We need a new indoor toy for our online shop: a little floor robot that chases a soft football while a child dribbles it away. When it touches the ball, that's a tackle, and it keeps score. Players are six and up. Give it a power button, three levels, a score you can read from 1.5 m, and four small markers for a pitch. It should find the ball from 1.5 m, whichever way either of them faces. At the top level, on fresh batteries and a hard floor, I want between 0.5 and 1 m/s. It must get over the edge of a 5 mm play mat, and count a tackle at a 1 N touch on its front.

Keep the robot within 210 x 210 mm and 90 mm high, and the whole set under 800 g with batteries, because we pay the postage. The ball should be 13 to 18 cm across and take a normal pump needle. Batteries must be the kind any shop sells, reachable only with a tool, with no screw to lose. Returns kill us, so it has to survive parcel handling, a 75 cm fall off a table and a child leaning on it with 50 N. A blocked wheel mustn't cook a motor even if the electronics hang. Last time we also had robots wired up wrongly on the line, so no mix-up of leads may damage anything. It has to pass EN 71 and EN 62115.

We're planning 100,000 sets a year at $39 retail, so I need about $11 ex works. The maker is a toy moulder with a hand assembly line. They have screwdrivers, small presses and soldering irons but no plastic welding, and they charge a lot for moulds with slides, so use those only where there's no way round it.

**Design reasoning**

The ball can stop any way up and anywhere around the robot, so I settle the sensing first. A camera would eat the budget, and ultrasound can't tell a ball from a chair leg. A ball that sends infrared light needs only cheap receivers. Three of them look ahead and 55° to each side. Each sees 110°, so together they cover 110° to either side of the nose. The rest is blind, and the robot has to turn to look there.

That decides the drive. A steered axle needs room to turn, while two separately driven wheels spin the robot on the spot. The wheels are 56 mm across on a 108 mm track, with one free roller 66 mm behind them. A swivelling castor would need more room. A fixed roller drags sideways in a spin, but the cells put the centre of mass only about 5 mm behind the axle. With a robot of about 440 g, the roller then carries 4.3 N x 5/66 = 0.33 N, which hardly brakes it. A skid under the nose, 5.5 mm off the floor, catches the robot under hard braking and still clears a 5 mm mat.

**Motors, cells and wheels under a low dome**

Four AA cells give 6 V and weigh 92 g. C cells, at about 65 g each, would add some 170 g and push the set past 800 g. The AAs lie flat between the wheels, mostly behind the axle line, and the two motors lie crosswise ahead of them.

The motors are 130-size brushed ones: 11,500 rpm unloaded and 2 mN m at stall. Two gear stages of 10 to 34 teeth give 11.6:1, and the robot would run at 2.9 m/s. Three stages give 39.3:1, so 293 rpm and 0.86 m/s. At 90% a stage, a quarter of stall torque gives 14 mN m at each wheel. That is 0.5 N of push per wheel, at about 0.6 m/s. Stalled through its fuse, a drive gives 51 mN m. To climb a 5 mm edge from rest, each wheel must lift at most 2.2 N over a 16 mm lever, or 35 mN m. But both motors share the cells: with 2 ohm in cells and lead, each drive gives only 51 x 8/12 = 34 mN m. So the torque isn't sure, and the tyre also needs a friction coefficient of about 0.7.

The gears are module 0.5 in acetal. At stall the last mesh carries 51 mN m / 8.5 mm = 6 N. Over a 2.5 mm face, with a form factor of 0.3, that is 16 MPa at the tooth root, which acetal stands well. Moulded gears in our own case cost less than bought gearmotors.

I check the axle for the leaning child. With 50 N on one wheel, the highest bending stress is at the gear's 4 mm seat: 283 N mm / 6.3 mm³ = 45 MPa, easy for steel. I don't want that load to go through the gearbox feet, so a rib of the dome sits about 0.25 mm above each gear lid. Once the dome gives that much, further load can pass through lid and axle to the wheel. The lid is also the guard round the tyre.

**Feeling a tackle**

A 155 mm ball meets a low bar above the bar's middle and pushes about 35° downward. A bar that slides straight back would take that push askew. I hang the bumper from two trunnions above and behind its bar, so it gives way down and back. The ball works on a 23.5 mm lever and the switch on up to 18.3 mm, because the tilting pusher meets its plunger at the lower edge. A 1 N switch therefore trips at about 0.8 N, after about 3.3° of a 7° swing. The switch's own spring returns the bumper, which is acetal because it turns on its own trunnions.

**A ball that carries its own light**

Coin cells can't feed pulses of about 0.33 A and are a swallowing hazard, so the ball takes three AAA cells in a screw-in module. Their weight makes the ball come to rest on the module's cap. That hides the three emitters under the cap, so four more sit about 5 mm from the ball's middle plane and shine out level. The cover and socket round them are clear, and the skin's dye passes 940 nm. The price is a ball that wobbles as it rolls.

The skin is 1.8 mm soft PVC, rotationally moulded, because a hollow ball can't come off a core. A PVC socket and collar are bonded into it. The module turns in on a 3 mm pitch thread, and an O-ring in silicone grease keeps it from working loose. A slot in the cap takes a pitch marker, a 35 x 2 mm disc, as its key. The disc doesn't reach the cells: the cover behind still needs a screwdriver. Both battery covers have captive M2.5 screws in brass inserts.

**Controls and shell**

The buttons sit in a recess on top. The ball can rest on the recess's rim, 0.3 mm clear of them. Four digits about 10 mm high run up the sloping nose, so the score reads from one side of the robot and not from the front.

At 100,000 sets, moulds pay for nearly everything. Shells, tray, buttons and the robot's covers are ABS, with draft and with screw bosses cored so that faces don't sink. The module's cap, body and cover are polycarbonate, for knocks. I shape the moulded pieces to open straight. Only the module's cap, for its thread, and its body, for holes along its axis, need slides. Contacts are stamped, and axles are headed from wire. With no welding on the line, the gear cases close with screws.

Motors, switches, display, speaker, emitters, receivers, valve, cells and screws are bought. There are no encoders: the ball's bearing closes the steering loop.

**Plugs that can't do harm**

Nine leads plug into the main board. With one plug type throughout, the cells could land on the 3.3 V rail. I use three connector series, so that each kind of lead has its own combination of series and pin count. Left and right can still be swapped within the motors and within the side receivers. That damages nothing and shows as wrong steering in the final test. No lead crosses a turning joint.

The leads' other ends are soldered, and there only the colours guard against a swap. Crossed there, the cells' red lead can end on both end contacts and short them. Even at 2 ohm for cells and lead, 6 V drives 3 A. So a resettable fuse sits on the minus contact's tab, ahead of every lead. It holds 0.9 A and trips at 1.8 A. In the ball, a swap can short a cell through the link on the emitter board. Even at 1.5 ohm for cell and fuse, 1.5 V drives 1 A, so that board's fuse sits in the link and trips at 0.75 A. It misses one swap: the single cell's black lead can end on both of that cell's tabs and short it outside the link. So a second fuse, of the robot's 0.1 ohm type, must sit on that cell's minus tab. Even at 0.6 ohm for cell and fuse, 1.5 V drives 2.5 A, past its 1.8 A. The main, display and emitter boards block a reversed supply. The display's signal leads have 1 kilohm in series at each board, which keeps 3.3 V to 3.3 mA. The other signal leads and their returns have 2.2 kilohm, which keeps 6 V to 2.7 mA.

Nothing yet guards the speaker, the bumper switch and the receivers against a motor's leads. On the speaker, 6 V over 16 ohm gives 2.3 W in a part made for 0.25 W, and 0.38 A trips no fuse. On the switch, a press shorts the 6 V through contacts made for 0.1 A. A receiver stands only about 5 V reversed, and a motor's leads change polarity. Each needs a resistor on its own tag: 39 ohm, made for the 0.46 W it takes itself, which leaves the speaker 0.19 W, and 2.2 kilohm for the switch and for each receiver.

Assembly runs from the chassis up: contacts, cell fuse, mode switch, speaker and roller, then nose and bumper, both closed drives and the main board. The dome comes complete with display and buttons, plugs in by two looms with slack, and takes six screws from below. The same six screws open it for service.

**Check against the brief**

- Size: met, 189 mm long, 182 mm wide and 79 mm high.
- Mass: to be weighed, by estimate about 640 g for the set. The ball is the doubtful part: its skin alone is about 133 cm³, or 160 g, which could bring the set to some 720 g. That leaves 80 g for the stronger shells, the wider bar and the cut-outs.
- Speed: met by calculation, 0.86 m/s unloaded and about 0.6 m/s under load. The cells' resistance can bring that down to about 0.5 m/s, but the load, 1 N in all, is nearly a quarter of the robot's weight, far above the drag on a hard floor. Carpet is to be tested.
- Finding the ball: to be tested at 1.5 m. The robot must turn to see behind itself.
- Mat: to be tested. The skid clears it by only 0.5 mm, less the bearings' play and the tyres' squash, and climbing from rest depends on grip and on the cells' resistance. That has to be measured and the torque worked out with it; if it falls short, the drives need a lower gear.
- Tackle: met where the ball meets the bar, at about 0.8 N in its middle, though a level push with a finger on the bar's upper edge, 14 mm below the trunnions, needs 18.3/14 = 1.3 N. Missed on the rest of the front: the bar is only 42 mm wide, and a ball that meets the dome well to its side isn't counted. The bar must span the whole front without shading the side receivers, and work a switch of at most 0.5 N: at its ends, which face 30° sideways, the ball has a lever of only about 11 mm and needs 0.5 x 18.3/11 = 0.83 N. Its ends, the softer return and the side receivers' view under it have to be tested.
- Buttons, levels and markers: met. The score is to be tested at 1.5 m, and reads from one side only.
- Ball: met, 155 mm, with a valve for a 2 mm needle.
- Batteries: met, AA and AAA behind captive screws.
- Blocked wheel: missed on part-used cells and when both wheels block, else to be tested. If fresh cells hold their 6 V, 6 V / 8 ohm = 0.75 A passes the fuse's 0.6 A trip point. Below 4.8 V it doesn't. Nor does it with both motors stalled and 2 ohm in cells and lead: each then gets 6 V / 12 ohm = 0.5 A. In both cases only the controller cuts the motor. Each motor needs a thermal cut-out on its can, in a pocket that the gear case still lacks, set by a stall test.
- Lead mix-ups: met at the main board's plugs. Missed at the leads' soldered ends: a swap can still short the ball's single cell, and a motor's leads can burn the speaker, the bumper switch or a receiver. That cell needs its own fuse, and those parts their own resistors. The other swaps are to be tested one by one: by calculation a short trips the fuse at the robot's cells or the one in the ball's link, and the resistors keep signal leads to about 3 mA.
- Parcel, 75 cm fall and 50 N lean: to be tested. The axle is worked out, but dome, lid and chassis aren't. Nobody should stand on it. A child may, so the shells must be made strong enough not to break sharp under a child's weight. A label on the battery door warns whoever fits the cells that the robot can roll away underfoot.
- EN 71 and EN 62115: to be tested.
- $11: not costed. Moulds, bought parts and assembly time must be priced before release. Brushed motors, moulded gears, no encoders and almost no slides serve it.

**Missed tackles and hot motors**

The wider bar with its softer switch, the motor cut-outs, the fuse on the ball's single cell, the resistors on speaker, bumper switch and receivers, and the stronger shells aren't in the model that follows. All five hold up its release.

design.py (build123d, millimetres) builds the pieces and their assembly, and ends with product, the parts list, where each made piece names the folder of its shop programs. Its other words: bodies: what moves as one, the first standing still; joins: how the copies of a body hold; joints: a tree, each at 0 in the pose drawn; holds_by: the pair that keeps a setting, or hand, or load; loose: taken away before the rest moves; stops: copies that meet at the end of a range; couples: gears, screws, belts and cables; followers: pushed along until they touch; rolls: how it runs on the floor; cables: drawn only; order: each copy with the way it comes from, and how far; show: about six seconds of the product at work; comes_out: pulls right out; along: threaded on before the wire is fixed; beside: lies by the product; yearly: how many are made in a year; spec: the ratings, loads, sizes and flows of such a product; drives: what moves each axis. Part 1 of 3:

FILE: design.py
"""Ball-chasing football robot with its infrared ball and four marker discs."""

import functools
import math

from build123d import *


# ---------------------------------------------------------------- sizes
DRAFT, LEAST_DRAFT, SHUT_OFF = 1.0, 0.6, 3.0  # degrees; SHUT_OFF where the halves of a mould meet in a window
SIDES = (1, -1)  # right and left, as seen from in front; the nose points along -y
CASE_PILOT, CASE_CLEAR, CASE_BOSS = 2.05, 2.8, 5.5  # for 2.6 mm thread-forming screws
BOARD_PILOT, BOARD_CLEAR, BOARD_BOSS = 1.75, 2.4, 4.6  # for 2.2 mm thread-forming screws

# Dome: rows of height, radius to the middle of a side, radius to a corner
DOME_ROWS = [(36, 84, 98), (40, 83.2, 97), (47, 79.5, 92.5), (57, 71, 82.5), (64, 62.5, 73), (71, 51.5, 61.5), (76, 42, 52), (79, 35, 46)]
RIM_Z, RIM_SIDE, RIM_CORNER = DOME_ROWS[0]
TOP_Z = DOME_ROWS[-1][0]
DOME_WALL = 2.0
HAIRLINE_ROWS, HAIRLINE_W = (DOME_ROWS[3], DOME_ROWS[5]), 0.4
RECESS_SIDE, RECESS_CORNER, RECESS_BEVEL = 31.5, 42.5, 0.4
DOME_SCREWS = [(s * x, y) for x, y in [(58, -56), (70, 14), (24, 70)] for s in SIDES]
TOWER_SEAT, TOWER_TOP, TOWER_BORE = 41.0, 42.8, 5.8

# Display, on a plane that runs up the nose
SLOPE = Plane((0, -58.3, 64.4), x_dir=(0, math.cos(math.radians(36)), math.sin(math.radians(36))), z_dir=(0, -math.sin(math.radians(36)), math.cos(math.radians(36))))
OPENING_L, OPENING_W = 42.0, 15.5
WINDOW_SEAT, WINDOW_T = -2.4, 1.2
DISPLAY_L, DISPLAY_W, DISPLAY_H, DIGIT_PITCH = 40.2, 12.8, 7.0, 10.0
DISPLAY_FACE = WINDOW_SEAT - WINDOW_T
DISPLAY_BACK = DISPLAY_FACE - DISPLAY_H
DISPLAY_SCREWS = [(-6, 11.8), (6, -11.8)]
DISPLAY_BOARD = (-21, -15.5, 21, 15.5)
DISPLAY_PADS = [(x, -12.5) for x in (-4, -7, -10, -13)]
THIN_BOARD, BOARD_T = 1.2, 1.6

# Recess tray and buttons
TRAY_Z, TRAY_WALL, TRAY_TOP = 65.4, 1.6, 77.0
TRAY_EAR_W, TRAY_EAR_T = 9.0, 2.4
TRAY_SCREWS = [(49.5 * math.cos(math.radians(a)), 49.5 * math.sin(math.radians(a))) for a in (90, 210, 330)]
PLATE_D, PLATE_CROWN, PLATE_R = 56.0, 71.4, 150.0  # the ball, lying in the recess, rests on its rim and clears the buttons
PLATE_SEAMS, SEAM_W, SEAM_DEPTH = [(6.1, -16.9, -60), (22.7, -5, -60)], 0.7, 0.3  # x, y and bearing of the panel lines that run out from the buttons' corners
KEY_PROUD, KEY_WALL, KEY_PLAY, KEY_TRAVEL = 0.4, 1.2, 0.25, 0.3
FAST_KEY = [(8.1, 3.5), (14, -6.1), (22.7, -5), (25.5, 4.9), (19.7, 14.2), (12.5, 14.3)]
KEYS = {
    "Power": [(-6.5, 4.3), (6.5, 4.3), (10.5, 14.4), (0, 20.6), (-10.5, 14.4)],
    "Slow": [(-x, y) for x, y in reversed(FAST_KEY)],
    "Medium": [(-6.1, -16.9), (6.1, -16.9), (12.1, -7), (6.1, 2.5), (-6.1, 2.5), (-12.1, -7)],
    "Fast": FAST_KEY,
}
KEY_CENTRES = {"Power": (0, 11.4), "Slow": (-17, 4.4), "Medium": (0, -7.2), "Fast": (17, 4.4)}
KEY_FREE_EDGES = {"Power": (2, 3), "Slow": (0, 1, 2, 3), "Medium": (0, 1, 5), "Fast": (1, 2, 3, 4)}  # these carry the retaining flange
KEY_LEGS = {"Power": (1, 4), "Slow": (0, 3), "Medium": (0, 3), "Fast": (1, 4)}  # these edges carry a leg
KEY_BARS = {"Slow": [(-20.7, 4.0, 7.4)], "Medium": [(-4, -6.4, 7.0), (-4, -10.1, 8.4)], "Fast": [(12.6, 7.4, 7.4), (12.6, 3.6, 8.6), (12.6, -0.2, 10.0)]}
KEY_STEM_Z, TACT_H, KEY_FLOAT = 63.4, 5.0, 0.4  # KEY_FLOAT: play over the flange, so that no switch is held down
KEY_STOP = KEY_FLOAT + 2 * KEY_TRAVEL + 0.2  # a key pressed at its edge rocks about its far flange; the leg lands on the board only after the click
KEY_FOOT = TRAY_Z - KEY_FLOAT - KEY_WALL
KEY_BOARD_TOP = KEY_STEM_Z - TACT_H
KEY_BOARD = (-24, -19, 24, 24.5)
KEY_PADS = [(x, 21.5) for x in (-3, 0, 3)]
KEY_SCREWS = [(15.5, -15), (-15.5, -15), (14.5, 20.5), (-14.5, 20.5)]
PILOT_FLOOR = 1.3  # the board's posts are cored up into the plate, so that its face does not sink

# Chassis
WALL = 1.8
BELLY_Z, BELLY_SIDE = 13.0, 57.0
EDGE_Z, EDGE_SIDE = 35.5, 81.0
FLOOR_Z, DECK_Z = BELLY_Z + WALL, EDGE_Z + WALL
LOBE = RIM_CORNER - RIM_SIDE
SLOT_W, SLOT_L = 13.6, 64.0
NOTCH_X, NOTCH_Y = 33.5, -56.6
RIBS, RIB_Z = [(57.5, -56, 58.5, -44), (69.5, -45, 70.5, 14), (23.5, 50, 24.5, 70), (13, 69.5, 24, 70.5), (30, 26, 68, 27)], 28.0
NOSE_WIRES, PLUG_HOLE = [(25.7, -67.3), (-25.7, -67.3)], (6.4, 5.0)  # each hole passes a two-way plug
MOTOR_REST_X = 12.0

# Battery bay for four AA cells (IEC 60086 LR6: 14.5 x 50.5 at most)
AA_D, AA_L, AA_PITCH, AA_Z = 14.3, 50.3, 14.8, 22.2
AA_X = [(k - 1.5) * AA_PITCH for k in range(4)]
CONTACT_T, PIP_D, PIP_H, BARB = 0.3, 1.1, 0.9, 0.2
CELL_SPRING_D, CELL_SPRING_WIRE, CELL_SPRING_FITTED, CELL_SPRING_FREE = 3.9, 0.45, 4.5, 7.5
CONTACT_ROOM = 2 * CONTACT_T + PIP_H + CELL_SPRING_FITTED
BAY_X, BAY_FRONT, BAY_TOP = 29.8, -17.6, 29.7
BAY_REAR = BAY_FRONT + AA_L + CONTACT_ROOM
AA_PLATE_W, AA_PLATE_H, AA_TAB = 13.2, 15.0, 5.0
DOOR_X, DOOR_FRONT, DOOR_REAR = 34.4, -20.6, 41.8
DOOR_SEAT, DOOR_T = BELLY_Z + 1.5, 2.0  # the door carries the cells in a drop, and stands a little proud of its rebate
DOOR_Z = DOOR_SEAT - DOOR_T
DOOR_SCREW_Y, DOOR_EAR_R, DOOR_TAB_X = -25.6, 4.5, 20.0
DOOR_HOOK, DOOR_GATE_Y = DOOR_REAR + 1.6, 10.0
DOOR_TAB_W, DOOR_LIP = 16.0, 2.8  # the hooks stay on their ledge while the door bows
NAIL_NOTCH = (17.0, DOOR_FRONT - 3.8, 27.0, DOOR_FRONT + 0.8)  # lets a nail under the door's edge
LABEL_L, LABEL_W, LABEL_T, LABEL_Y = 50.0, 25.0, 0.15, 10.0  # the warning on the door's outer face
# Both battery covers have a captive M2.5 screw: its neck slides in a toothed clip behind the cover, far enough for the thread to leave its insert
CAPTIVE_L, CAPTIVE_NECK, CAPTIVE_NECK_D, CAPTIVE_CLEAR = 10.0, 6.0, 1.8, 2.7
CLIP_D, CLIP_BORE, CLIP_T = 4.5, 1.9, 0.3
INSERT_D, INSERT_L, INSERT_REACH = 3.5, 4.0, CAPTIVE_L + 0.3  # heat-set insert M2.5, and its far end from the screw's head
INSERT_TOP, INSERT_HOLE = BELLY_Z + INSERT_REACH, INSERT_D - 0.08
MAIN_BOARD, MAIN_BOARD_Z = (-30, -15, 30, 37), 37.2
MAIN_SCREWS = [(26, -11), (-26, -11), (26, 33), (-26, 33)]
PLUG_PITCH = {"PH": 2.0, "ZH": 1.5, "PicoBlade": 1.25}  # JST PH, JST ZH and Molex PicoBlade
SOCKETS = {  # x, y, turn, series and pins of each socket on the main board; only leads of one kind share a series and pin count
    "supply": (-16, -11, 0, "PH", 4), "left motor": (-6, -11, 0, "PH", 2), "right motor": (14, -11, 0, "PH", 2), "buttons": (-9, 33, 0, "PH", 3),
    "nose": (4, -11, 0, "ZH", 4), "left receiver": (-26, -1, 90, "ZH", 2), "right receiver": (26, -1, 90, "ZH", 2),
    "display": (26.5, 11, 90, "PicoBlade", 4), "speaker": (9, 33, 0, "PicoBlade", 2),
}

# Mode switch, speaker, tail roller and nose skid
SWITCH_AT, SWITCH_THROW, SWITCH_KNOB, SWITCH_SLOT = (-23.9, -38.0), 2.8, 4.2, 11.0
SWITCH_L, SWITCH_W, SWITCH_H, CLAMP_T = 15.0, 7.0, 6.0, 1.6
CLAMP_Z, CLAMP_SCREW = FLOOR_Z + SWITCH_H, 7.4
SPEAKER_AT, SPEAKER_D, SPEAKER_Z = (46.0, 41.5), 23.0, 31.0
ROLLER_D, ROLLER_W, ROLLER_Y, ROLLER_ROOM = 20.0, 8.0, 56.5, 1.2
ROLLER_Z, ROLLER_HUB = ROLLER_D / 2, ROLLER_W - 0.6  # the hub leaves room for its gate mark
PIN_D, PIN_L = 2.0, 12.0
CHEEK_X, CHEEK_Z = PIN_L / 2 + 0.3, ROLLER_Z - PIN_D / 2 - 0.1
ROLLER_SCREW_X, ROLLER_COVER_T = 13.0, 1.6
SKID_X, SKID_Z, SKID_YS = 6.0, 5.5, (-55.2, -47.7, -44.2, -33.2)  # it clears a mat's edge, and catches the nose under hard braking

# Nose bracket, sensors and bumper
NOSE_Z, NOSE_WALL = 21.0, 1.5
NOSE_FLOOR = NOSE_Z + NOSE_WALL
NOSE_FRONT, NOSE_REAR, NOSE_X, NOSE_CORNER_X, NOSE_CORNER_Y = -75.0, -57.2, 33.0, 26.0, -65.0
SNOUT_X, SNOUT_Y, SNOUT_TOP = 5.8, -83.0, 29.6
EYE_W, EYE_H, EYE_L, EYE_SET = 8.6, 7.0, 4.4, 1.2  # EYE_SET: each window lies this far back in its mouth
RECEIVER_D, RECEIVER_H = 3.0, 3.9
EYE_Z = NOSE_FLOOR + EYE_H / 2
EYE_SIDE = ((NOSE_X + NOSE_CORNER_X) / 2, (NOSE_FRONT + NOSE_CORNER_Y) / 2)
EYES = [(0, SNOUT_Y, 0), (*EYE_SIDE, 55), (-EYE_SIDE[0], EYE_SIDE[1], -55)]  # x, y and bearing
NOSE_SCREWS = [(24.5, -60.4), (-24.5, -60.4)]
BAR_X, BAR_Y, BAR_Z, BAR_T, BAR_STEP = 21.0, -91.0, 30.2, 2.8, 6.5
PIVOT_Y, PIVOT_Z, TRUNNION_D, BUMPER_SWING = -70.0, 47.0, 3.0, 7.0  # hung above and behind its bar, the bumper gives way down and back, as the ball pushes
TONGUE_Z, TONGUE_TOP, ARM_X, ARM_T, ARM_REAR = 33.2, 35.2, 18.5, 2.2, -66.6
POST_X, POST_T, POST_TOP = ARM_X + 0.35, 2.5, PIVOT_Z + TRUNNION_D / 2
NOSE_BACK = NOSE_REAR - NOSE_WALL
PUSHER_T, PUSHER_Z = 1.3, 28.4
PUSHER_Y = NOSE_FRONT + NOSE_WALL + PUSHER_T
PUSH_W, PUSH_L, PUSH_Z, PUSH_TRAVEL = 8.0, 8.5, 30.2, 2.5

# Drives. Their frame: x along the robot, y up, z out along the axle
SIDE = Plane.YZ.location
TRACK, TYRE_D, TYRE_W, AXLE_Y = 108.0, 56.0, 9.6, -9.5
AXLE_Z = TYRE_D / 2
HUB_D, HUB_RIDGE, HUB_BOSS, TYRE_STRETCH = 49.0, 50.4, 8.0, 1.2
AXLE_D, JOURNAL_D, AXLE_COLLAR_D, AXLE_END, AXLE_L = 4.0, 3.5, 5.0, 32.6, 25.5  # the collar runs in the lid, and gear and wheel are pressed up to it
HUB_FACE = (TRACK - TYRE_W) / 2
MODULE, PINION_TEETH, WHEEL_TEETH, SHIFT, BACKLASH = 0.5, 10, 34, 0.3, 0.1
RUN_PLAY, GRIP = 0.15, 0.04  # GRIP: pinions, output gears and hubs are this tight on their shafts, and a knurl stands 0.1 proud of each seat
CENTRES = MODULE * (PINION_TEETH + WHEEL_TEETH) / 2 - RUN_PLAY / 3  # the play in the bores opens each mesh again
STAGE = WHEEL_TEETH / PINION_TEETH
AT_AXLE, AT_SECOND, AT_FIRST = [(AXLE_Y - k * CENTRES, AXLE_Z) for k in range(3)]
AT_MOTOR = (AT_FIRST[0], AXLE_Z + CENTRES)
CASE_WALL, CASE_FLOOR, CASE_SPLIT, LID_FLOOR = 1.5, 34.0, 39.5, 46.0
CASE_ROOM = [(0, 18.5, 9), (0, 37.5, 9), (-21, 37.5, 2.5), (-21, 47, 3), (-42, 47, 3), (-42, 18.5, 9)]
LID_SCREWS, EAR_Z = [(-46.3, 39), (-0.4, 38.9)], 36.9
LID_TOP, GEAR_FACE = LID_FLOOR + CASE_WALL, LID_FLOOR - 0.2
FEET, FOOT_Z, FOOT_T, FOOT_END = (6.5, -53.2), 26.0, 3.0, 3.8  # y of both screws, on the split of case and lid
SPIGOT_D, SPIGOT_H = 4.2, 1.2  # the chassis's bosses enter the feet, and set the wheel's toe
FENDER_R, FENDER_T, FENDER_Z, FENDER_END = 31.4, 1.4, 22.5, 59.5  # keeps leads off the tyre, and grit off the board
CREST_L, CREST_GAP = 14.0, 0.3  # a rib of the dome over the lid's crest takes a drop or a tread off the feet
MOTOR_FACE, MOTOR_L, MOTOR_D, MOTOR_FLATS = 33.5, 25.0, 20.1, 15.1  # 130-size can
MOTOR_REST_Z = AT_MOTOR[1] - MOTOR_FLATS / 2 - CASE_WALL - 0.2
SHAFT_L, TAB_Y = 9.5, 7.2
FACE_W, PINION_W = 2.5, 3.5
PINION_Z, FIRST_Z, SECOND_Z, OUTPUT_Z = 35.3, 35.6, 38.7, 41.8
FIRST_PIN_Z, SECOND_PIN_Z = 33.6, 34.5
PINION_L = MOTOR_FACE + SHAFT_L - PINION_Z  # it is pressed on flush with the shaft's end
FUSE_D, FUSE_T, FUSE_PITCH, FUSE_LEG = 7.0, 2.6, 5.1, 8.0
FUSE_AT = (MOTOR_FACE - MOTOR_L - 3.3, AT_MOTOR[0] - TAB_Y - 0.45 - FUSE_PITCH / 2, AT_MOTOR[1] - 1)  # one leg lies on the motor's front tab
CELL_FUSE_D, CELL_FUSE_T = 7.4, 3.1
CELL_FUSE_AT = (AA_X[3] + 0.7, BAY_FRONT + CONTACT_T + 0.25 + FUSE_PITCH / 2, BAY_TOP + WALL + CELL_FUSE_T / 2 + 0.15)  # it lies flat on the bay's roof, with one leg on the minus contact's tab

# Ball. Its frame: origin at the centre, z out through the module
BALL_R, SKIN = 77.5, 1.8
BALL = Pos(-10, 166, BALL_R) * Rot(0, 0, 90 - 24) * Rot(90 - 29, 0, 0) * Rot(0, 0, 72)
MODULE_AT = BALL * Rot(0, 0, 75)
GROOVE_DEPTH, GROOVE_R, ROUND_GROOVE_D = 0.6, 1.3, 51.0
GROOVE_EASE = 0.4  # the grooves run shallower toward the parting line
PENTAGON, TRIANGLE = (24.0, 6.0), (9.6, 4.2)  # degrees from a panel's middle to its side, and of its corner radius
SEAT_D, SEAT_Z, SEAT_HOLE = 44.0, 58.6, 38.5
VALVE_SEAT_D, VALVE_Z, VALVE_HOLE = 10.0, -75.4, 5.0
SOCKET_WALL, SOCKET_TOP, SOCKET_BORE, SOCKET_FLOOR = 1.5, 72.0, 35.2, -5.8
COLLAR_TOP, COLLAR_LEDGE, COLLAR_END = 75.0, 73.3, 62.0
THREAD_D, THREAD_ROOT, THREAD_PITCH, THREAD_TURNS, THREAD_START = 38.0, 36.6, 3.0, 3, 61.8
THREAD_PLAY, LAND_ARC = 0.3, 60
LANDS = [(a, THREAD_START + THREAD_PITCH * (1.5 + a / 360) - 0.17) for a in (60, 180, 300)]  # bearing and height of the collar's three lengths of thread
RING_BORE, RING_CORD, RING_SEAT_D, RING_Z = 36.5, 1.0, 36.8, 72.5  # the O-ring's friction keeps the module from unscrewing; it runs in silicone grease, so that a disc can turn it
CAP_D, CAP_CROWN, CAP_WALL, CAP_BORE, CAP_END = 40.0, 78.2, 1.8, 34.6, 60.6
LAMPS = [(10.5 * math.cos(math.radians(a)), 10.5 * math.sin(math.radians(a))) for a in (30, 150, 270)]
LENS_D, LENS_R, LENS_Z, KEY_SLOT_DEPTH = 10.4, 18.0, 74.7, 3.0
CAP_FLAT = CAP_D / 2 - 0.3  # keeps the gate mark off the collar
CAP_SCREWS = [(11, -6), (-11, -6)]
EMITTER_BOARD_D, EMITTER_BOARD_Z = 33.6, 63.2
EMITTER_PADS = [(5.6, 13.4), (-5.6, 13.4), (-4.6, -14), (4.6, -14)]  # plus, both ends of the link, minus
SIDE_FEED = [(7.6, -11.9), (-7.6, -11.9)]  # pads of the two leads to the side emitters
MINUS_LEAD = (7.2, -7.6)  # it lies behind a rib of the single cell's cradle, out of the cell's way, and is tacked there with neutral-cure silicone
AAA_D, AAA_L = 10.3, 44.3  # IEC 60086 LR03: 10.5 x 44.5 at most
AAA_AT = [(5.6, 7.0), (-5.6, 7.0), (0, -8.9)]  # all three lie close under the cover, which keeps them in their cradles
AAA_PLATE, AAA_TAB = 8.2, 1.4
CARRIER_TOP, CARRIER_WALL, CARRIER_END, WEB_X = 60.2, 1.6, -1.1, 13.0
CARRIER_FLAT = CAP_BORE / 2 - 0.7  # keeps the gate mark off the cap
CARRIER_FOOT = CARRIER_TOP - AAA_L - CONTACT_ROOM
COVER_D, COVER_WALL, COVER_BOSS = 33.0, 1.4, 7.4
COVER_END = CARRIER_END - COVER_WALL
# The ball is heavier on the module's side and comes to rest on its cap; four emitters at its centre then shine level, all round, through the skin
SIDE_LAMPS, SIDE_LAMP_R, SIDE_LAMP_RISE, SIDE_LAMP_BEND = (45, 135, 225, 315), 7.8, 2.0, 1.3
SIDE_BOARD_D, SIDE_BOARD_HOLE, SIDE_BOARD_TOP = 27.6, COVER_BOSS + 0.4, 2.8
SIDE_SCREWS, SIDE_PADS = [(10, 0), (-10, 0)], [(1.8, -11), (-1.8, -11)]

DISC_D, DISC_T, DISC_EDGE = 35.0, 2.0, 0.5
DISC_FIRST, DISC_HEADING, DISC_STEPS = (78, 50), 47, (29, 20, 19)


# ---------------------------------------------------------------- shapes that recur
def tan(degrees):
    return math.tan(math.radians(degrees))


def polar(r, degrees, z=0.0):
    return Vector(r * math.cos(math.radians(degrees)), r * math.sin(math.radians(degrees)), z)


def rect(x0, y0, x1, y1, r=0.0):
    (x0, x1), (y0, y1) = sorted((x0, x1)), sorted((y0, y1))
    return [(x0, y0, r), (x1, y0, r), (x1, y1, r), (x0, y1, r)]


def both_sides(half):
    """A whole outline from its right-hand half, which is listed from front to back."""
    return [*half, *((-p[0], *p[1:]) for p in reversed(half))]


def outline(points, z=0.0, inset=0.0):
    """A closed wire through (x, y) or (x, y, corner radius), anticlockwise, moved in by inset (one number, or one for each edge)."""
    count, corners = len(points), []
    insets = inset if isinstance(inset, list) else [inset] * count
    for k, point in enumerate(points):
        before, here, after = (Vector(*points[(k + j) % count][:2], z) for j in (-1, 0, 1))
        a, b = (here - before).normalized(), (after - here).normalized()
        turn = a.cross(b).Z
        here += (b * insets[k - 1] - a * insets[k]) / turn
        if len(point) < 3 or not point[2]:
            corners.append([here])
            continue
        r, half = max(point[2] - math.copysign(1, turn) * insets[k], 0.1), math.acos(a.dot(b)) / 2
        corners.append([here - a * r * math.tan(half), here + (b - a).normalized() * r * (1 / math.cos(half) - 1), here + b * r * math.tan(half)])
    edges = []
    for corner, following in zip(corners, corners[1:] + corners[:1]):
        edges += [Edge.make_three_point_arc(*corner)] if len(corner) == 3 else []
        edges.append(Edge.make_line(corner[-1], following[0]))
    return Wire(edges)


def prism(points, z0, z1, draft=0.0, inset=0.0):
    """The outline at z0, drawn to z1; it narrows on the way by the draft."""
    if not draft:
        return Solid.extrude(Face(outline(points, z0, inset)), (0, 0, z1 - z0))
    return Solid.make_loft([outline(points, z0, inset), outline(points, z1, inset + abs(z1 - z0) * tan(draft))], ruled=True)


def post(x, y, z0, z1, d, draft=0.0):
    """A round post or hole of diameter d at z0; it narrows toward z1 by the draft."""
    base, high = Plane((x, y, z0), z_dir=(0, 0, z1 - z0)), abs(z1 - z0)
    return Solid.make_cone(d / 2, d / 2 - high * tan(draft), high, base) if draft else Solid.make_cylinder(d / 2, high, base)


def pilot(x, y, z0, z1, d):
    """A cored hole for a thread-forming screw, which enters at z0; it measures d where the thread grips."""
    return post(x, y, z0, z1, d + 0.06, LEAST_DRAFT)


def globe(r, top):
    """A sphere whose crown is at the height top, with its seam out of the way underneath."""
    return Solid.make_sphere(r, Plane((0, 0, top - r), x_dir=(0, 0, -1), z_dir=(1, 0, 0)))


def trigon(z, side, corner):
    """A rounded triangle of constant width, of six arcs, with one corner toward +y."""
    reach = (corner - side) / (2 - math.sqrt(3))
    edges = []
    for a in (90, 210, 330):
        edges.append(Edge.make_three_point_arc(*(polar(reach, a, z) + polar(corner - reach, a + k) for k in (-30, 0, 30))))
        edges.append(Edge.make_three_point_arc(*(polar(reach, a + 240, z) + polar(side + reach, a + k) for k in (30, 60, 90))))
    return Wire(edges)


def trigon_prism(z0, z1, side, corner, draft=0.0):
    lean = abs(z1 - z0) * tan(draft)
    return Solid.make_loft([trigon(z0, side, corner), trigon(z1, side - lean, corner - lean)], ruled=True)


def lathe(points):
    """The section of a round piece, from (radius, z) or (radius, z, corner radius), anticlockwise."""
    return Plane.XZ * Face(outline(points))


def gear_face(teeth, shift, z):
    """Involute teeth at 20 degrees, one of them on +x."""
    pitch = MODULE * teeth / 2
    base, root = pitch * math.cos(math.radians(20)), pitch - MODULE * (1.25 - shift)
    tip = pitch + MODULE * (1 + shift) - (0.05 if shift > 0 else 0)
    involute = lambda r: math.tan(math.acos(base / r)) - math.acos(base / r)
    thick = MODULE * (math.pi / 2 + 2 * shift * tan(20)) - BACKLASH / 2
    half = lambda r: math.degrees(thick / 2 / pitch + involute(pitch) - involute(r))
    radii, edges = [base, (2 * base + tip) / 3 + 0.08, tip], []
    for k in range(teeth):
        a, step = 360 * k / teeth, 360 / teeth
        edges += [
            Edge.make_line(polar(root, a - half(base), z), polar(base, a - half(base), z)),
            Edge.make_three_point_arc(*(polar(r, a - half(r), z) for r in radii)),
            Edge.make_line(polar(tip, a - half(tip), z), polar(tip, a + half(tip), z)),
            Edge.make_three_point_arc(*(polar(r, a + half(r), z) for r in reversed(radii))),
            Edge.make_line(polar(base, a + half(base), z), polar(root, a + half(base), z)),
            Edge.make_line(polar(root, a + half(base), z), polar(root, a + step - half(base), z)),
        ]
    return Face(Wire(edges))


# ---------------------------------------------------------------- dome, recess, buttons, display
@functools.cache
def dome_form(depth):
    """The dome's skin, or the surface that lies depth under it."""
    rows = []
    for k, (z, side, corner) in enumerate(DOME_ROWS):
        low, high = DOME_ROWS[max(k - 1, 0)], DOME_ROWS[min(k + 1, len(DOME_ROWS) - 1)]
        lean = math.atan2(low[1] - high[1], high[0] - low[0])
        rows.append(trigon(z - depth * math.sin(lean), side - depth * math.cos(lean), corner - depth * math.cos(lean)))
    return Solid.make_loft(rows)


def window_land(margin):
    """The plan of the display opening where it meets the window's seat, with a margin."""
    low, high = (SLOPE.from_local_coords((x, 0, z)).Y for x, z in ((-OPENING_L / 2, WINDOW_SEAT), (OPENING_L / 2, 0)))
    return rect(-OPENING_W / 2 - margin, low - margin - 0.6, OPENING_W / 2 + margin, high + margin)


def over_window_seat(depth=0.0):
    return SLOPE * prism(rect(-45, -30, 45, 30), WINDOW_SEAT - depth, 30)


def dome_openings(depth=0.0):
    """The recess and the display opening, as the cavity's steel forms them."""
    land = window_land(0)
    display = prism([(x, y - 8 * (y < SLOPE.origin.Y)) for x, y, _ in land], RIM_Z + 10, TOP_Z + 3, -DRAFT, inset=0.3) & (SLOPE * prism(rect(-OPENING_L / 2, -30, 45, 30), WINDOW_SEAT - depth, 30))
    bevel = trigon_prism(TOP_Z - RECESS_BEVEL, TOP_Z + RECESS_BEVEL, RECESS_SIDE, RECESS_CORNER, -45)
    return [trigon_prism(TRAY_TOP - 0.5, TOP_Z + 2, RECESS_SIDE, RECESS_CORNER, -2), bevel, display]


def dome_inside():
    """Bosses, the window's frame, and the ribs over the drives and the bumper's trunnions, which reach into the room under the dome."""
    features = [prism(window_land(2.2), RIM_Z + 10, TOP_Z + 3, -DRAFT, inset=0.3) & over_window_seat()]
    for x, y in DOME_SCREWS:
        features.append(post(x, y, TOWER_TOP, TRAY_TOP - 7, CASE_BOSS, -LEAST_DRAFT) - pilot(x, y, TOWER_TOP, TRAY_TOP - 7, CASE_PILOT))
    for x, y in TRAY_SCREWS:
        features.append(post(x, y, TRAY_Z + TRAY_EAR_T, TOP_Z, CASE_BOSS, -LEAST_DRAFT) - pilot(x, y, TRAY_Z + TRAY_EAR_T, TOP_Z, CASE_PILOT))
    for s in SIDES:
        crest, keeper = s * (LID_FLOOR + LID_TOP) / 2, s * (POST_X + POST_T / 2)
        features.append(prism(rect(crest - 0.5, AXLE_Y - CREST_L / 2, crest + 0.5, AXLE_Y + CREST_L / 2), AXLE_Z + FENDER_R + CREST_GAP, TOP_Z, -LEAST_DRAFT))
        features.append(prism(rect(keeper - 0.6, PIVOT_Y - 6, keeper + 0.6, PIVOT_Y + 3), POST_TOP + 0.3, TOP_Z, -LEAST_DRAFT))
    return features


def hairline(z, side, corner):
    """A fine notch round the dome, with a level floor so that it leaves the mould."""
    return trigon_prism(z, z + 2, side + 2, corner + 2) - trigon_prism(z, z + 2, side - HAIRLINE_W, corner - HAIRLINE_W, SHUT_OFF)


@functools.cache
def make_dome():
    with BuildPart() as dome:
        add(dome_form(0))
        add([hairline(*row) for row in HAIRLINE_ROWS], mode=Mode.SUBTRACT)
        add(dome_form(DOME_WALL).cut(*dome_inside()), mode=Mode.SUBTRACT)
        add(dome_openings(0.2), mode=Mode.SUBTRACT)
    return dome.part


def plate_room(depth):
    """What lies depth under the round button plate."""
    return post(0, 0, TRAY_Z - 1, TOP_Z, PLATE_D + 0.2 - 2 * depth, 2) & globe(PLATE_R - depth, PLATE_CROWN - depth)


def key_holes():
    return [prism(points, TRAY_Z, PLATE_CROWN + 1, DRAFT, inset=-KEY_PLAY) for points in KEYS.values()]


def make_tray():
    floor, ear = TRAY_Z + TRAY_WALL, TRAY_EAR_W / 2
    with BuildPart() as tray:
        add(trigon_prism(TRAY_Z, TRAY_TOP, RECESS_SIDE + 1.6, RECESS_CORNER + 1.6, DRAFT))
        for a, (x, y) in zip((90, 210, 330), TRAY_SCREWS):
            add(Rot(0, 0, a) * prism([(38, -ear), (53.5, -ear, 3.8), (53.5, ear, 3.8), (38, ear)], TRAY_Z, TRAY_Z + TRAY_EAR_T, 2))
            add(post(x, y, TRAY_Z, TRAY_Z + TRAY_EAR_T, CASE_CLEAR), mode=Mode.SUBTRACT)
        add(trigon_prism(TRAY_TOP, floor, RECESS_SIDE, RECESS_CORNER, 1.5), mode=Mode.SUBTRACT)
        for a in (30, 150, 270):
            add(Rot(0, 0, a) * prism(rect(RECESS_SIDE - 2, -1, RECESS_SIDE + 0.8, 1, 0.6), floor, TRAY_TOP, DRAFT))
        add(plate_room(0) & post(0, 0, floor, TOP_Z, 2 * PLATE_D))
        guides = [prism(points, TRAY_Z, TOP_Z, -DRAFT, inset=-KEY_PLAY - 1.2) for points in KEYS.values()]
        posts = [post(x, y, KEY_BOARD_TOP, PLATE_CROWN - 2.8, BOARD_BOSS, -LEAST_DRAFT) for x, y in KEY_SCREWS]
        add(plate_room(TRAY_WALL).cut(*guides), mode=Mode.SUBTRACT)
        add(posts)
        add([pilot(x, y, KEY_BOARD_TOP, TOP_Z, BOARD_PILOT) & globe(PLATE_R - PILOT_FLOOR, PLATE_CROWN - PILOT_FLOOR) for x, y in KEY_SCREWS], mode=Mode.SUBTRACT)
        add(key_holes(), mode=Mode.SUBTRACT)
        seams = [Pos(s * x, y) * Rot(0, 0, 90 + s * (a - 90)) * prism(rect(0, -SEAM_W / 2, 12, SEAM_W / 2), floor, TOP_Z) for x, y, a in PLATE_SEAMS for s in SIDES]
        add([(seam & post(0, 0, floor, TOP_Z, PLATE_D + 1)) - globe(PLATE_R - SEAM_DEPTH, PLATE_CROWN - SEAM_DEPTH) for seam in seams], mode=Mode.SUBTRACT)
    return tray.part


def key_room(name, depth):
    top = PLATE_CROWN + KEY_PROUD
    return prism(KEYS[name], KEY_FOOT, TOP_Z, DRAFT, inset=depth) & globe(PLATE_R + KEY_PROUD - depth, top - depth)


def make_button(name):
    points, (x, y) = KEYS[name], KEY_CENTRES[name]
    flange = [-1.3 if k in KEY_FREE_EDGES[name] else -0.4 for k in range(len(points))]
    with BuildPart() as button:
        add(key_room(name, 0))
        extrude(Face(outline(points, KEY_FOOT, flange)), KEY_WALL, dir=(0, 0, 1))
        add(key_room(name, KEY_WALL), mode=Mode.SUBTRACT)
        add(post(x, y, KEY_STEM_Z, TOP_Z, 2.2, -LEAST_DRAFT) & globe(PLATE_R + KEY_PROUD - 0.6, PLATE_CROWN + KEY_PROUD - 0.6))
        for k in KEY_LEGS[name]:
            a, b = Vector(*points[k]), Vector(*points[(k + 1) % len(points)])
            add(Plane((a + b) / 2, x_dir=b - a, z_dir=(0, 0, 1)) * prism(rect(-1.8, -0.3, 1.8, KEY_WALL - 0.1), KEY_FOOT, KEY_BOARD_TOP + KEY_STOP, DRAFT))
        if name == "Power":
            ring = post(x, y, TRAY_Z, TOP_Z, 9.8).cut(post(x, y, TRAY_Z, TOP_Z, 7.4), prism(rect(-2.1, y, 2.1, y + 6), TRAY_Z, TOP_Z))
            marks = [ring, prism(rect(-0.6, y + 1.6, 0.6, y + 5.2), TRAY_Z, TOP_Z)]
        else:
            marks = [prism([(u, v), (u + long, v), (u + long - 0.6, v + 1.7), (u, v + 1.7)], TRAY_Z, TOP_Z) for u, v, long in KEY_BARS[name]]
        add([mark - globe(PLATE_R + KEY_PROUD - 0.3, PLATE_CROWN + KEY_PROUD - 0.3) for mark in marks], mode=Mode.SUBTRACT)
    return button.part


def make_window():
    with BuildPart() as window:
        add(prism(rect(-OPENING_L / 2 - 1, -10, DISPLAY_L / 2, 10, 2.5), DISPLAY_FACE, WINDOW_SEAT))
        add(prism(rect(-OPENING_L / 2 + 0.15, -OPENING_W / 2 + 0.4, OPENING_L / 2 - 2.2, OPENING_W / 2 - 0.4), WINDOW_SEAT, WINDOW_SEAT + 0.5, 5))
        for x, y in DISPLAY_SCREWS:
            add(prism(rect(x - 3.5, y / 2, x + 3.5, y + math.copysign(3, y), 2), DISPLAY_FACE, WINDOW_SEAT))
            add(post(x, y, DISPLAY_BACK, DISPLAY_FACE, BOARD_BOSS, -DRAFT))
            add(pilot(x, y, DISPLAY_BACK, DISPLAY_FACE, BOARD_PILOT), mode=Mode.SUBTRACT)
    return window.part


def make_segments():
    """The display's 28 red light bars, cast as one with the resin behind them."""
    slant = lambda x, y: (x + y * tan(8), y)
    bar = lambda long: [(-long / 2, 0), (-long / 2 + 0.65, -0.65), (long / 2 - 0.65, -0.65), (long / 2, 0), (long / 2 - 0.65, 0.65), (-long / 2 + 0.65, 0.65)]
    digit = [[slant(u, v + y) for u, v in bar(4.7)] for y in (-4.6, 0, 4.6)] + [[slant(x - v, y + u) for u, v in bar(4.2)] for x in (-2.6, 2.6) for y in (-2.3, 2.3)]
    with BuildPart() as segments:
        add(prism(rect(-19.4, -5.6, 19.4, 5.6), DISPLAY_FACE - 2, DISPLAY_FACE - 1))
        add([prism([(x + (k - 1.5) * DIGIT_PITCH, y) for x, y in points], DISPLAY_FACE - 1, DISPLAY_FACE) for k in range(4) for points in digit])
    return segments.part


def make_display():
    with BuildPart() as display:
        add(prism(rect(-DISPLAY_L / 2, -DISPLAY_W / 2, DISPLAY_L / 2, DISPLAY_W / 2), DISPLAY_BACK, DISPLAY_FACE))
        add(make_segments(), mode=Mode.SUBTRACT)
    return display.part


def make_board(corners, screws, thickness):
    with BuildPart() as board:
        extrude(Face(outline(rect(*corners, 2))), thickness, dir=(0, 0, 1))
        with Locations(*screws):
            Hole(BOARD_CLEAR / 2)
    return board.part


def make_display_board():
    return make_board(DISPLAY_BOARD, DISPLAY_SCREWS, THIN_BOARD)


def make_button_board():
    return make_board(KEY_BOARD, KEY_SCREWS, BOARD_T)


def make_main_board():
    return make_board(MAIN_BOARD, MAIN_SCREWS, BOARD_T)


# ---------------------------------------------------------------- chassis
def bowl(depth, top):
    """The chassis's underside, or the surface that lies depth above it, carried on up to the height top."""
    spread = (EDGE_SIDE - BELLY_SIDE) / (EDGE_Z - BELLY_Z)
    side = lambda z: BELLY_SIDE + (z - BELLY_Z) * spread - depth * math.hypot(1, spread)
    return Solid.make_loft([trigon(z, side(z), side(z) + LOBE) for z in (BELLY_Z + depth, top)], ruled=True)


def door_plan():
    return both_sides([(2.6, DOOR_SCREW_Y - DOOR_EAR_R, 3), (DOOR_EAR_R + 0.4, DOOR_SCREW_Y + 0.6, 1), (13.3, DOOR_FRONT, 2), (DOOR_X, DOOR_FRONT, 2.5), (DOOR_X, DOOR_REAR, 2.5)])


def chassis_pockets(wall):
    """What is sunk into the underside, grown by wall: door rebate, nail notch, battery bay, nose notch, screw towers, and the roller's well with its pilots."""
    low, well = BELLY_Z - 1, ROLLER_D / 2 + ROLLER_ROOM
    return [
        prism(door_plan(), low, DOOR_SEAT + wall, inset=-0.25 - wall),
        prism(rect(*NAIL_NOTCH, 1), low, DOOR_SEAT + 1.2 + wall, inset=-wall),
        prism(rect(-BAY_X, BAY_FRONT, BAY_X, BAY_REAR), BAY_TOP + wall, low, -DRAFT, inset=-wall * 0.9),
        prism(rect(-NOTCH_X, -100, NOTCH_X, NOTCH_Y), EDGE_Z + wall, low, -DRAFT, inset=-wall * 0.9),
        *(post(x, y, TOWER_SEAT + wall, low, TOWER_BORE + 1.8 * wall, -DRAFT) for x, y in DOME_SCREWS),
        prism(rect(-ROLLER_W / 2 - 0.1, ROLLER_Y - well, ROLLER_W / 2 + 0.1, ROLLER_Y + well), ROLLER_Z + well + wall, low, -DRAFT, inset=-wall * 0.9),
        *(post(s * ROLLER_SCREW_X, ROLLER_Y, BELLY_Z + 7.2 + wall, low, CASE_PILOT - 0.08 + 1.9 * wall, -LEAST_DRAFT) for s in SIDES),
    ]


def chassis_windows():
    """The wheel slots, which the cavity's steel forms."""
    return [prism(rect(s * TRACK / 2 - SLOT_W / 2, AXLE_Y - SLOT_L / 2, s * TRACK / 2 + SLOT_W / 2, AXLE_Y + SLOT_L / 2, 4), BELLY_Z - 1, RIB_Z, SHUT_OFF, inset=-0.2) for s in SIDES]


def wire_gate():
    """The way for the leads from the nose, which the core's steel forms."""
    return prism(rect(-4.5, NOTCH_Y - 1.5, 4.5, NOTCH_Y + 4), DECK_Z + 1, NOSE_FLOOR + 1, 3)


def contact_slots():
    """x, width and wall of each plate in the bay."""
    bridge = AA_PITCH + AA_PLATE_W
    return [(AA_X[0], AA_PLATE_W, BAY_FRONT), (0, bridge, BAY_FRONT), (AA_X[3], AA_PLATE_W, BAY_FRONT), (-AA_PITCH, bridge, BAY_REAR), (AA_PITCH, bridge, BAY_REAR)]


def roller_cheeks():
    """Two cheeks under the well's walls. The pin lies in their seats, whose solid roofs take the floor's load."""
    seat = Plane.YZ * prism(fork_slot(ROLLER_Y, ROLLER_Z, CHEEK_Z - 1, PIN_D + 0.1), -PIN_L, PIN_L)
    return [prism(rect(s * (ROLLER_W / 2 + 0.26), ROLLER_Y - 4.5, s * CHEEK_X, ROLLER_Y + 4.5), BELLY_Z, CHEEK_Z, LEAST_DRAFT) - seat for s in SIDES]


def skid(depth):
    """The ramped skid under the nose, or the surface that lies depth inside it."""
    front, toe, heel, rear = SKID_YS
    profile = [(front, BELLY_Z), (toe, SKID_Z, 3), (heel, SKID_Z, 3), (rear, BELLY_Z)]
    ramps = Plane.YZ * Solid.extrude(Face(outline(profile, -SKID_X, [depth, depth, depth, -WALL if depth else 0])), (0, 0, 2 * SKID_X))
    return ramps & prism(rect(-SKID_X, front - 5, SKID_X, rear + 5), FLOOR_Z, 0, 5, inset=depth)


def pivot_posts():
    """Two posts on the deck, each with an open seat for a trunnion of the bumper."""
    seat = Plane.YZ * prism(fork_slot(PIVOT_Y, PIVOT_Z, POST_TOP + 1, TRUNNION_D + 0.2), -NOTCH_X, NOTCH_X)
    return [prism(rect(s * POST_X, PIVOT_Y - 3.4, s * (POST_X + POST_T), PIVOT_Y + 3.4), DECK_Z, POST_TOP, LEAST_DRAFT) - seat for s in SIDES]


@functools.cache
def make_chassis():
    sx, sy = SWITCH_AT
    envelope = bowl(0, TOWER_TOP + 8) & trigon_prism(BELLY_Z - 1, TOWER_TOP + 8, EDGE_SIDE, EDGE_SIDE + LOBE)
    feet = [(s * CASE_SPLIT, y) for y in FEET for s in SIDES]
    clamp = [(sx, sy + s * CLAMP_SCREW) for s in SIDES]
    tab = DOOR_TAB_W / 2 + 0.3
    with BuildPart() as chassis:
        # shell with its humps, bosses and ribs; a rib under each motor is the drive's third support
        add(envelope & post(0, 0, 0, DECK_Z, 220))
        add(bowl(WALL, DECK_Z + 1), mode=Mode.SUBTRACT)
        inside = chassis_pockets(WALL)
        inside += [post(x, y, FOOT_Z, BELLY_Z, CASE_BOSS + 0.5, -DRAFT) for x, y in feet]
        inside += [post(*SPEAKER_AT, SPEAKER_Z + 1.8, BELLY_Z, SPEAKER_D + 2.2, -LEAST_DRAFT) - post(*SPEAKER_AT, SPEAKER_Z + 2, BELLY_Z, SPEAKER_D - 1.2, LEAST_DRAFT)]
        inside += [prism(rect(s * x0, y0, s * x1, y1), RIB_Z, BELLY_Z, -LEAST_DRAFT) for x0, y0, x1, y1 in RIBS for s in SIDES]
        inside += [prism(rect(s * (MOTOR_REST_X - 0.6), AT_MOTOR[0] + 3, s * (MOTOR_REST_X + 0.6), BAY_FRONT - 1), MOTOR_REST_Z, BELLY_Z, -LEAST_DRAFT) for s in SIDES]
        add([feature & envelope for feature in inside])
        add(chassis_pockets(0), mode=Mode.SUBTRACT)
        add([*chassis_windows(), wire_gate()], mode=Mode.SUBTRACT)
        # sockets for the dome's bosses, and spigots and pilots for the drives
        add([post(x, y, TOWER_TOP, TOWER_TOP + 1.2, TOWER_BORE + 2.6) - post(x, y, TOWER_TOP, TOWER_TOP + 1.2, CASE_BOSS + 0.4, -10) for x, y in DOME_SCREWS])
        add([post(x, y, TOWER_SEAT, TOWER_TOP, CASE_CLEAR + 0.2) for x, y in DOME_SCREWS], mode=Mode.SUBTRACT)
        add([post(x, y, FOOT_Z, FOOT_Z + SPIGOT_H, SPIGOT_D, 5) for x, y in feet])
        add([pilot(x, y, FOOT_Z + SPIGOT_H, FOOT_Z - 5.8, CASE_PILOT) for x, y in feet], mode=Mode.SUBTRACT)
        # battery bay: cell dividers, contact slots, door tabs and the insert's boss
        add([prism(rect(k * AA_PITCH - 0.6, BAY_FRONT + 7, k * AA_PITCH + 0.6, BAY_REAR - 7), BAY_TOP, BAY_TOP - 3.5, DRAFT) for k in (-1, 0, 1)])
        for wall, way, ribs in ((BAY_FRONT, 1, (-2, -1, 1, 2)), (BAY_REAR, -1, (-2, 0, 2))):
            add([prism(rect(max(k * AA_PITCH - 1.9, -BAY_X - 0.6), wall - way * 0.7, min(k * AA_PITCH + 1.9, BAY_X + 0.6), wall + way * 1.6), BAY_TOP, DOOR_SEAT + 0.2, LEAST_DRAFT) for k in ribs])
        add([prism(rect(x - w / 2 - 0.1, y, x + w / 2 + 0.1, y + math.copysign(CONTACT_T + 0.1, -y)), BAY_TOP, BELLY_Z, -LEAST_DRAFT) for x, w, y in contact_slots()], mode=Mode.SUBTRACT)
        add([prism(rect(x - 2, BAY_FRONT, x + 2, BAY_FRONT + 1.2), BAY_TOP, BAY_TOP + WALL) for x in (AA_X[0], AA_X[3])], mode=Mode.SUBTRACT)
        add([prism(rect(s * DOOR_TAB_X - tab, DOOR_REAR - 1.4, s * DOOR_TAB_X + tab, DOOR_HOOK + 0.35), BELLY_Z, FLOOR_Z + 2) for s in SIDES], mode=Mode.SUBTRACT)
        add([prism(rect(s * DOOR_TAB_X - tab, DOOR_REAR, s * DOOR_TAB_X + tab, DOOR_HOOK + 2), FLOOR_Z, FLOOR_Z + 2) for s in SIDES], mode=Mode.SUBTRACT)
        add(prism(rect(DOOR_X, DOOR_GATE_Y - 2, DOOR_X + 0.8, DOOR_GATE_Y + 2), BELLY_Z, DOOR_SEAT), mode=Mode.SUBTRACT)  # room for the door's gate mark
        add(post(0, DOOR_SCREW_Y, INSERT_TOP, FLOOR_Z + 0.5, 2 * INSERT_D, -DRAFT))
        add([post(0, DOOR_SCREW_Y, INSERT_TOP - INSERT_L, INSERT_TOP, INSERT_HOLE), post(0, DOOR_SCREW_Y, BELLY_Z, INSERT_TOP, 2.9)], mode=Mode.SUBTRACT)
        add(post(0, DOOR_SCREW_Y, BELLY_Z, DOOR_SEAT + CLIP_T + 0.1, CLIP_D + 0.3), mode=Mode.SUBTRACT)
        # posts of the main board
        add([post(x, y, MAIN_BOARD_Z, BAY_TOP + WALL, BOARD_BOSS, -DRAFT) for x, y in MAIN_SCREWS])
        add([pilot(x, y, MAIN_BOARD_Z, BAY_TOP + WALL, BOARD_PILOT) for x, y in MAIN_SCREWS], mode=Mode.SUBTRACT)
        # mode switch: sunken panel, slot, nest and the clamp's bosses
        add(prism(rect(sx - 10.4, sy - 5, sx + 10.4, sy + 5, 0.6), BELLY_Z, BELLY_Z + 0.5), mode=Mode.SUBTRACT)
        add(prism(rect(sx - SWITCH_SLOT / 2, sy - 2.8, sx + SWITCH_SLOT / 2, sy + 2.8), BELLY_Z, FLOOR_Z), mode=Mode.SUBTRACT)
        nest = rect(sx - SWITCH_L / 2, sy - SWITCH_W / 2, sx + SWITCH_L / 2, sy + SWITCH_W / 2)
        add(prism(nest, FLOOR_Z, FLOOR_Z + 1.8, inset=-1.3) - prism(nest, FLOOR_Z, FLOOR_Z + 1.8, inset=-0.1))
        add([post(x, y, CLAMP_Z, FLOOR_Z, BOARD_BOSS + 1, -DRAFT) for x, y in clamp])
        add([pilot(x, y, CLAMP_Z, FLOOR_Z, BOARD_PILOT) for x, y in clamp], mode=Mode.SUBTRACT)
        # the speaker's seat and sound holes
        add(post(*SPEAKER_AT, SPEAKER_Z, SPEAKER_Z + 3, SPEAKER_D + 0.2), mode=Mode.SUBTRACT)
        add([Pos(*SPEAKER_AT) * Pos(at) * post(0, 0, BELLY_Z, SPEAKER_Z, 2.2, DRAFT) for at in (Vector(), *(polar(5.5, 60 * k) for k in range(6)))], mode=Mode.SUBTRACT)
        # nose: screw and wire holes, the bumper's way and posts, and the rib that keeps its switch down
        add([post(x, y, EDGE_Z, DECK_Z, CASE_CLEAR) for x, y in NOSE_SCREWS] + [Pos(x, y) * prism(rect(*(-v / 2 for v in PLUG_HOLE), *(v / 2 for v in PLUG_HOLE), 1), EDGE_Z, DECK_Z) for x, y in NOSE_WIRES], mode=Mode.SUBTRACT)
        add(prism(rect(-0.7, NOSE_BACK - PUSH_L + 0.5, 0.7, NOSE_BACK - 2.6), EDGE_Z, PUSH_Z + PUSH_W / 2 + 0.1, DRAFT))
        add(prism(both_sides([(POST_X, BAR_Y), (POST_X, ARM_REAR + 2.2), (ARM_X - ARM_T - 0.6, ARM_REAR + 2.2), (ARM_X - ARM_T - 0.6, PUSHER_Y + 2)]), EDGE_Z - 1, DECK_Z), mode=Mode.SUBTRACT)
        add(pivot_posts())
        # the roller's cheeks and the skid
        add([*roller_cheeks(), skid(0)])
        add(skid(WALL), mode=Mode.SUBTRACT)
    return chassis.part

def make_door():
    top, tip = DOOR_SEAT, DOOR_HOOK + DOOR_LIP
    with BuildPart() as door:
        add(prism(door_plan(), top, DOOR_Z, 3))
        for s in SIDES:
            hook = [(DOOR_REAR - 1, DOOR_Z), (DOOR_HOOK - 0.1, DOOR_Z), (DOOR_HOOK, FLOOR_Z + 0.1), (tip, FLOOR_Z + 0.1), (tip - 0.1, FLOOR_Z + 1.4), (DOOR_HOOK - 1, FLOOR_Z + 1.4), (DOOR_HOOK - 1.3, top), (DOOR_REAR - 1, top)]
            add(Plane.YZ * prism(hook, s * DOOR_TAB_X - DOOR_TAB_W / 2, s * DOOR_TAB_X + DOOR_TAB_W / 2))
        add([prism(rect(x - 0.5, BAY_FRONT + 8, x + 0.5, BAY_REAR - 8), top, top + 2.5, DRAFT) for x in (-AA_PITCH, 0, AA_PITCH)])
        add(post(0, DOOR_SCREW_Y, DOOR_Z, top, CAPTIVE_CLEAR), mode=Mode.SUBTRACT)
    return door.part


def make_clamp():
    with BuildPart() as clamp:
        add(prism(rect(-7, -CLAMP_SCREW - 2.8, 7, CLAMP_SCREW + 2.8, 2.5), 0, CLAMP_T, 2))
        add(prism(rect(-5.2, -2.6, 5.2, 2.6, 0.5), 0, CLAMP_T), mode=Mode.SUBTRACT)
        with Locations((0, CLAMP_SCREW), (0, -CLAMP_SCREW)):
            Hole(BOARD_CLEAR / 2)
    return clamp.part


def make_roller():
    r, w, bore_r = ROLLER_D / 2, ROLLER_HUB / 2, (PIN_D + RUN_PLAY) / 2
    half = [(r - 1, w - 0.5), (r - 2.2, w - 0.5), (r - 2.4, 1), (2.9, 1), (2.8, w), (bore_r, w)]
    with BuildPart() as roller:
        with BuildSketch(Plane.XZ):
            with BuildLine():
                ThreePointArc((r - 1, 0.5 - w), (r, 0), half[0])
                Polyline(*half, *((u, -v) for u, v in reversed(half)))
            make_face()
        revolve(axis=Axis.Z)
    return roller.part


def make_roller_cover():
    """Screwed under the belly, it shuts the pin in from below and at both ends."""
    well, ledge = ROLLER_D / 2 + ROLLER_ROOM, CHEEK_Z - BELLY_Z
    room = rect(-CHEEK_X - 0.2, -well, CHEEK_X + 0.2, well, 1)
    with BuildPart() as cover:
        add(prism(room, 0, ledge - ROLLER_COVER_T, 2, inset=-ROLLER_COVER_T - 0.1))
        add(prism(rect(-ROLLER_SCREW_X - 3.6, -4.5, ROLLER_SCREW_X + 3.6, 4.5, 3.5), 0, -ROLLER_COVER_T, 2))
        add(prism(room, 0, ledge, DRAFT), mode=Mode.SUBTRACT)
        add(prism(rect(-ROLLER_W / 2 - 0.3, 0.3 - well, ROLLER_W / 2 + 0.3, well - 0.3, 1), ledge, ledge - ROLLER_COVER_T, SHUT_OFF), mode=Mode.SUBTRACT)
        with Locations(*((s * ROLLER_SCREW_X, 0) for s in SIDES)):
            Hole(CASE_CLEAR / 2)
    return cover.part


# ---------------------------------------------------------------- contacts and springs
def contact_plan(pips, width, height, tab):
    """A plate with two barbs, and a solder tab if it ends the row of cells."""
    x, y = max(pips) + width / 2, height / 2
    leading = 1 if height > width else -1
    barb = [(x + out, leading * (y - back)) for out, back in ((0, 2.7), (BARB, 2.6), (BARB, 2.2), (0, 1.3))][::leading]
    cut = 1.0 if height > width else 2.2
    half = [(x - 0.6, -y), (x, -y + 0.6), *barb, (x, y - cut), (x - cut, y)]
    return both_sides(half + ([(1.2, y), (1.2, y + tab, 0.6)] if tab else []))


CONTACTS = {
    "AA bridge": ([-AA_PITCH / 2, AA_PITCH / 2], AA_PLATE_W, AA_PLATE_H, 0),
    "AA terminal": ([0], AA_PLATE_W, AA_PLATE_H, AA_TAB),
    "AAA bridge": ([AAA_AT[1][0], AAA_AT[0][0]], AAA_PLATE, AAA_PLATE, 0),
    "AAA terminal": ([0], AAA_PLATE, AAA_PLATE, AAA_TAB),
}


def make_contact(name):
    pips = CONTACTS[name][0]
    with BuildPart() as contact:
        extrude(Face(outline(contact_plan(*CONTACTS[name]))), CONTACT_T, dir=(0, 0, 1))
        add([post(x, 0, CONTACT_T, CONTACT_T + PIP_H, PIP_D + 2 * PIP_H, 45) for x in pips])
        add([post(x, 0, 0, PIP_H, PIP_D + 2 * PIP_H, 45) for x in pips], mode=Mode.SUBTRACT)
    return contact.part


def make_spring(outer, wire, fitted):
    with BuildPart() as spring:
        with BuildSketch():
            Circle(outer / 2)
            Circle(outer / 2 - wire, mode=Mode.SUBTRACT)
        extrude(amount=fitted)
    return spring.part


def make_cell_spring():
    return make_spring(CELL_SPRING_D, CELL_SPRING_WIRE, CELL_SPRING_FITTED)


# ---------------------------------------------------------------- nose
def nose_plan():
    return both_sides([(NOSE_CORNER_X, NOSE_FRONT), (NOSE_X, NOSE_CORNER_Y), (NOSE_X, NOSE_REAR)])


def nose_form():
    """The bracket's outside, with the snout that carries the front window."""
    snout = prism(rect(-SNOUT_X, SNOUT_Y, SNOUT_X, NOSE_FRONT + 1), SNOUT_TOP, NOSE_Z, SHUT_OFF, inset=-0.2)
    return prism(nose_plan(), EDGE_Z, NOSE_Z, SHUT_OFF, inset=-0.3) + snout


def eye_place(x, y, bearing):
    """The frame of a sensor window: origin in the middle of its face, z into the bracket, y up."""
    return Pos(x, y, EYE_Z) * Rot(0, 0, bearing + 180) * Rot(90, 0, 0) * Pos(0, 0, EYE_SET)


def swung(y, z, degrees):
    """Where a point of the bumper lies once it has turned so far: y and z."""
    return tuple((Pos(0, PIVOT_Y, PIVOT_Z) * Rot(degrees, 0, 0) * Pos(0, y - PIVOT_Y, z - PIVOT_Z)).position)[1:]


def nose_gaps():
    """Notches in the bracket's walls, open to the top: mouth, seat and throat of three windows, the bumper's way and the switch's leads."""
    back = EYE_SET + EYE_L
    steps = [(EYE_W / 2 - 0.6, -1, EYE_SET), (EYE_W / 2 + 0.05, EYE_SET - 0.05, back + 0.1), (2.6, back, back + 1.6)]
    gaps = [Pos(x, y) * Rot(0, 0, a) * prism(rect(-half, y0, half, y1), NOSE_FLOOR, EDGE_Z + 1, -LEAST_DRAFT) for x, y, a in EYES for half, y0, y1 in steps]
    gaps.append(prism(rect(-2.8, SNOUT_Y + back, 2.8, NOSE_FRONT + 2), NOSE_FLOOR, EDGE_Z + 1, -LEAST_DRAFT))
    gaps.append(prism(rect(-ARM_X - 0.5, NOSE_FRONT - 1, ARM_X + 0.5, NOSE_FRONT + 2), TONGUE_Z - 1.2, EDGE_Z + 1, -DRAFT))
    gaps.append(prism(rect(-2.2, NOSE_BACK - 0.3, 2.2, NOSE_REAR + 1), NOSE_FLOOR + 1, EDGE_Z + 1, -LEAST_DRAFT))
    return gaps
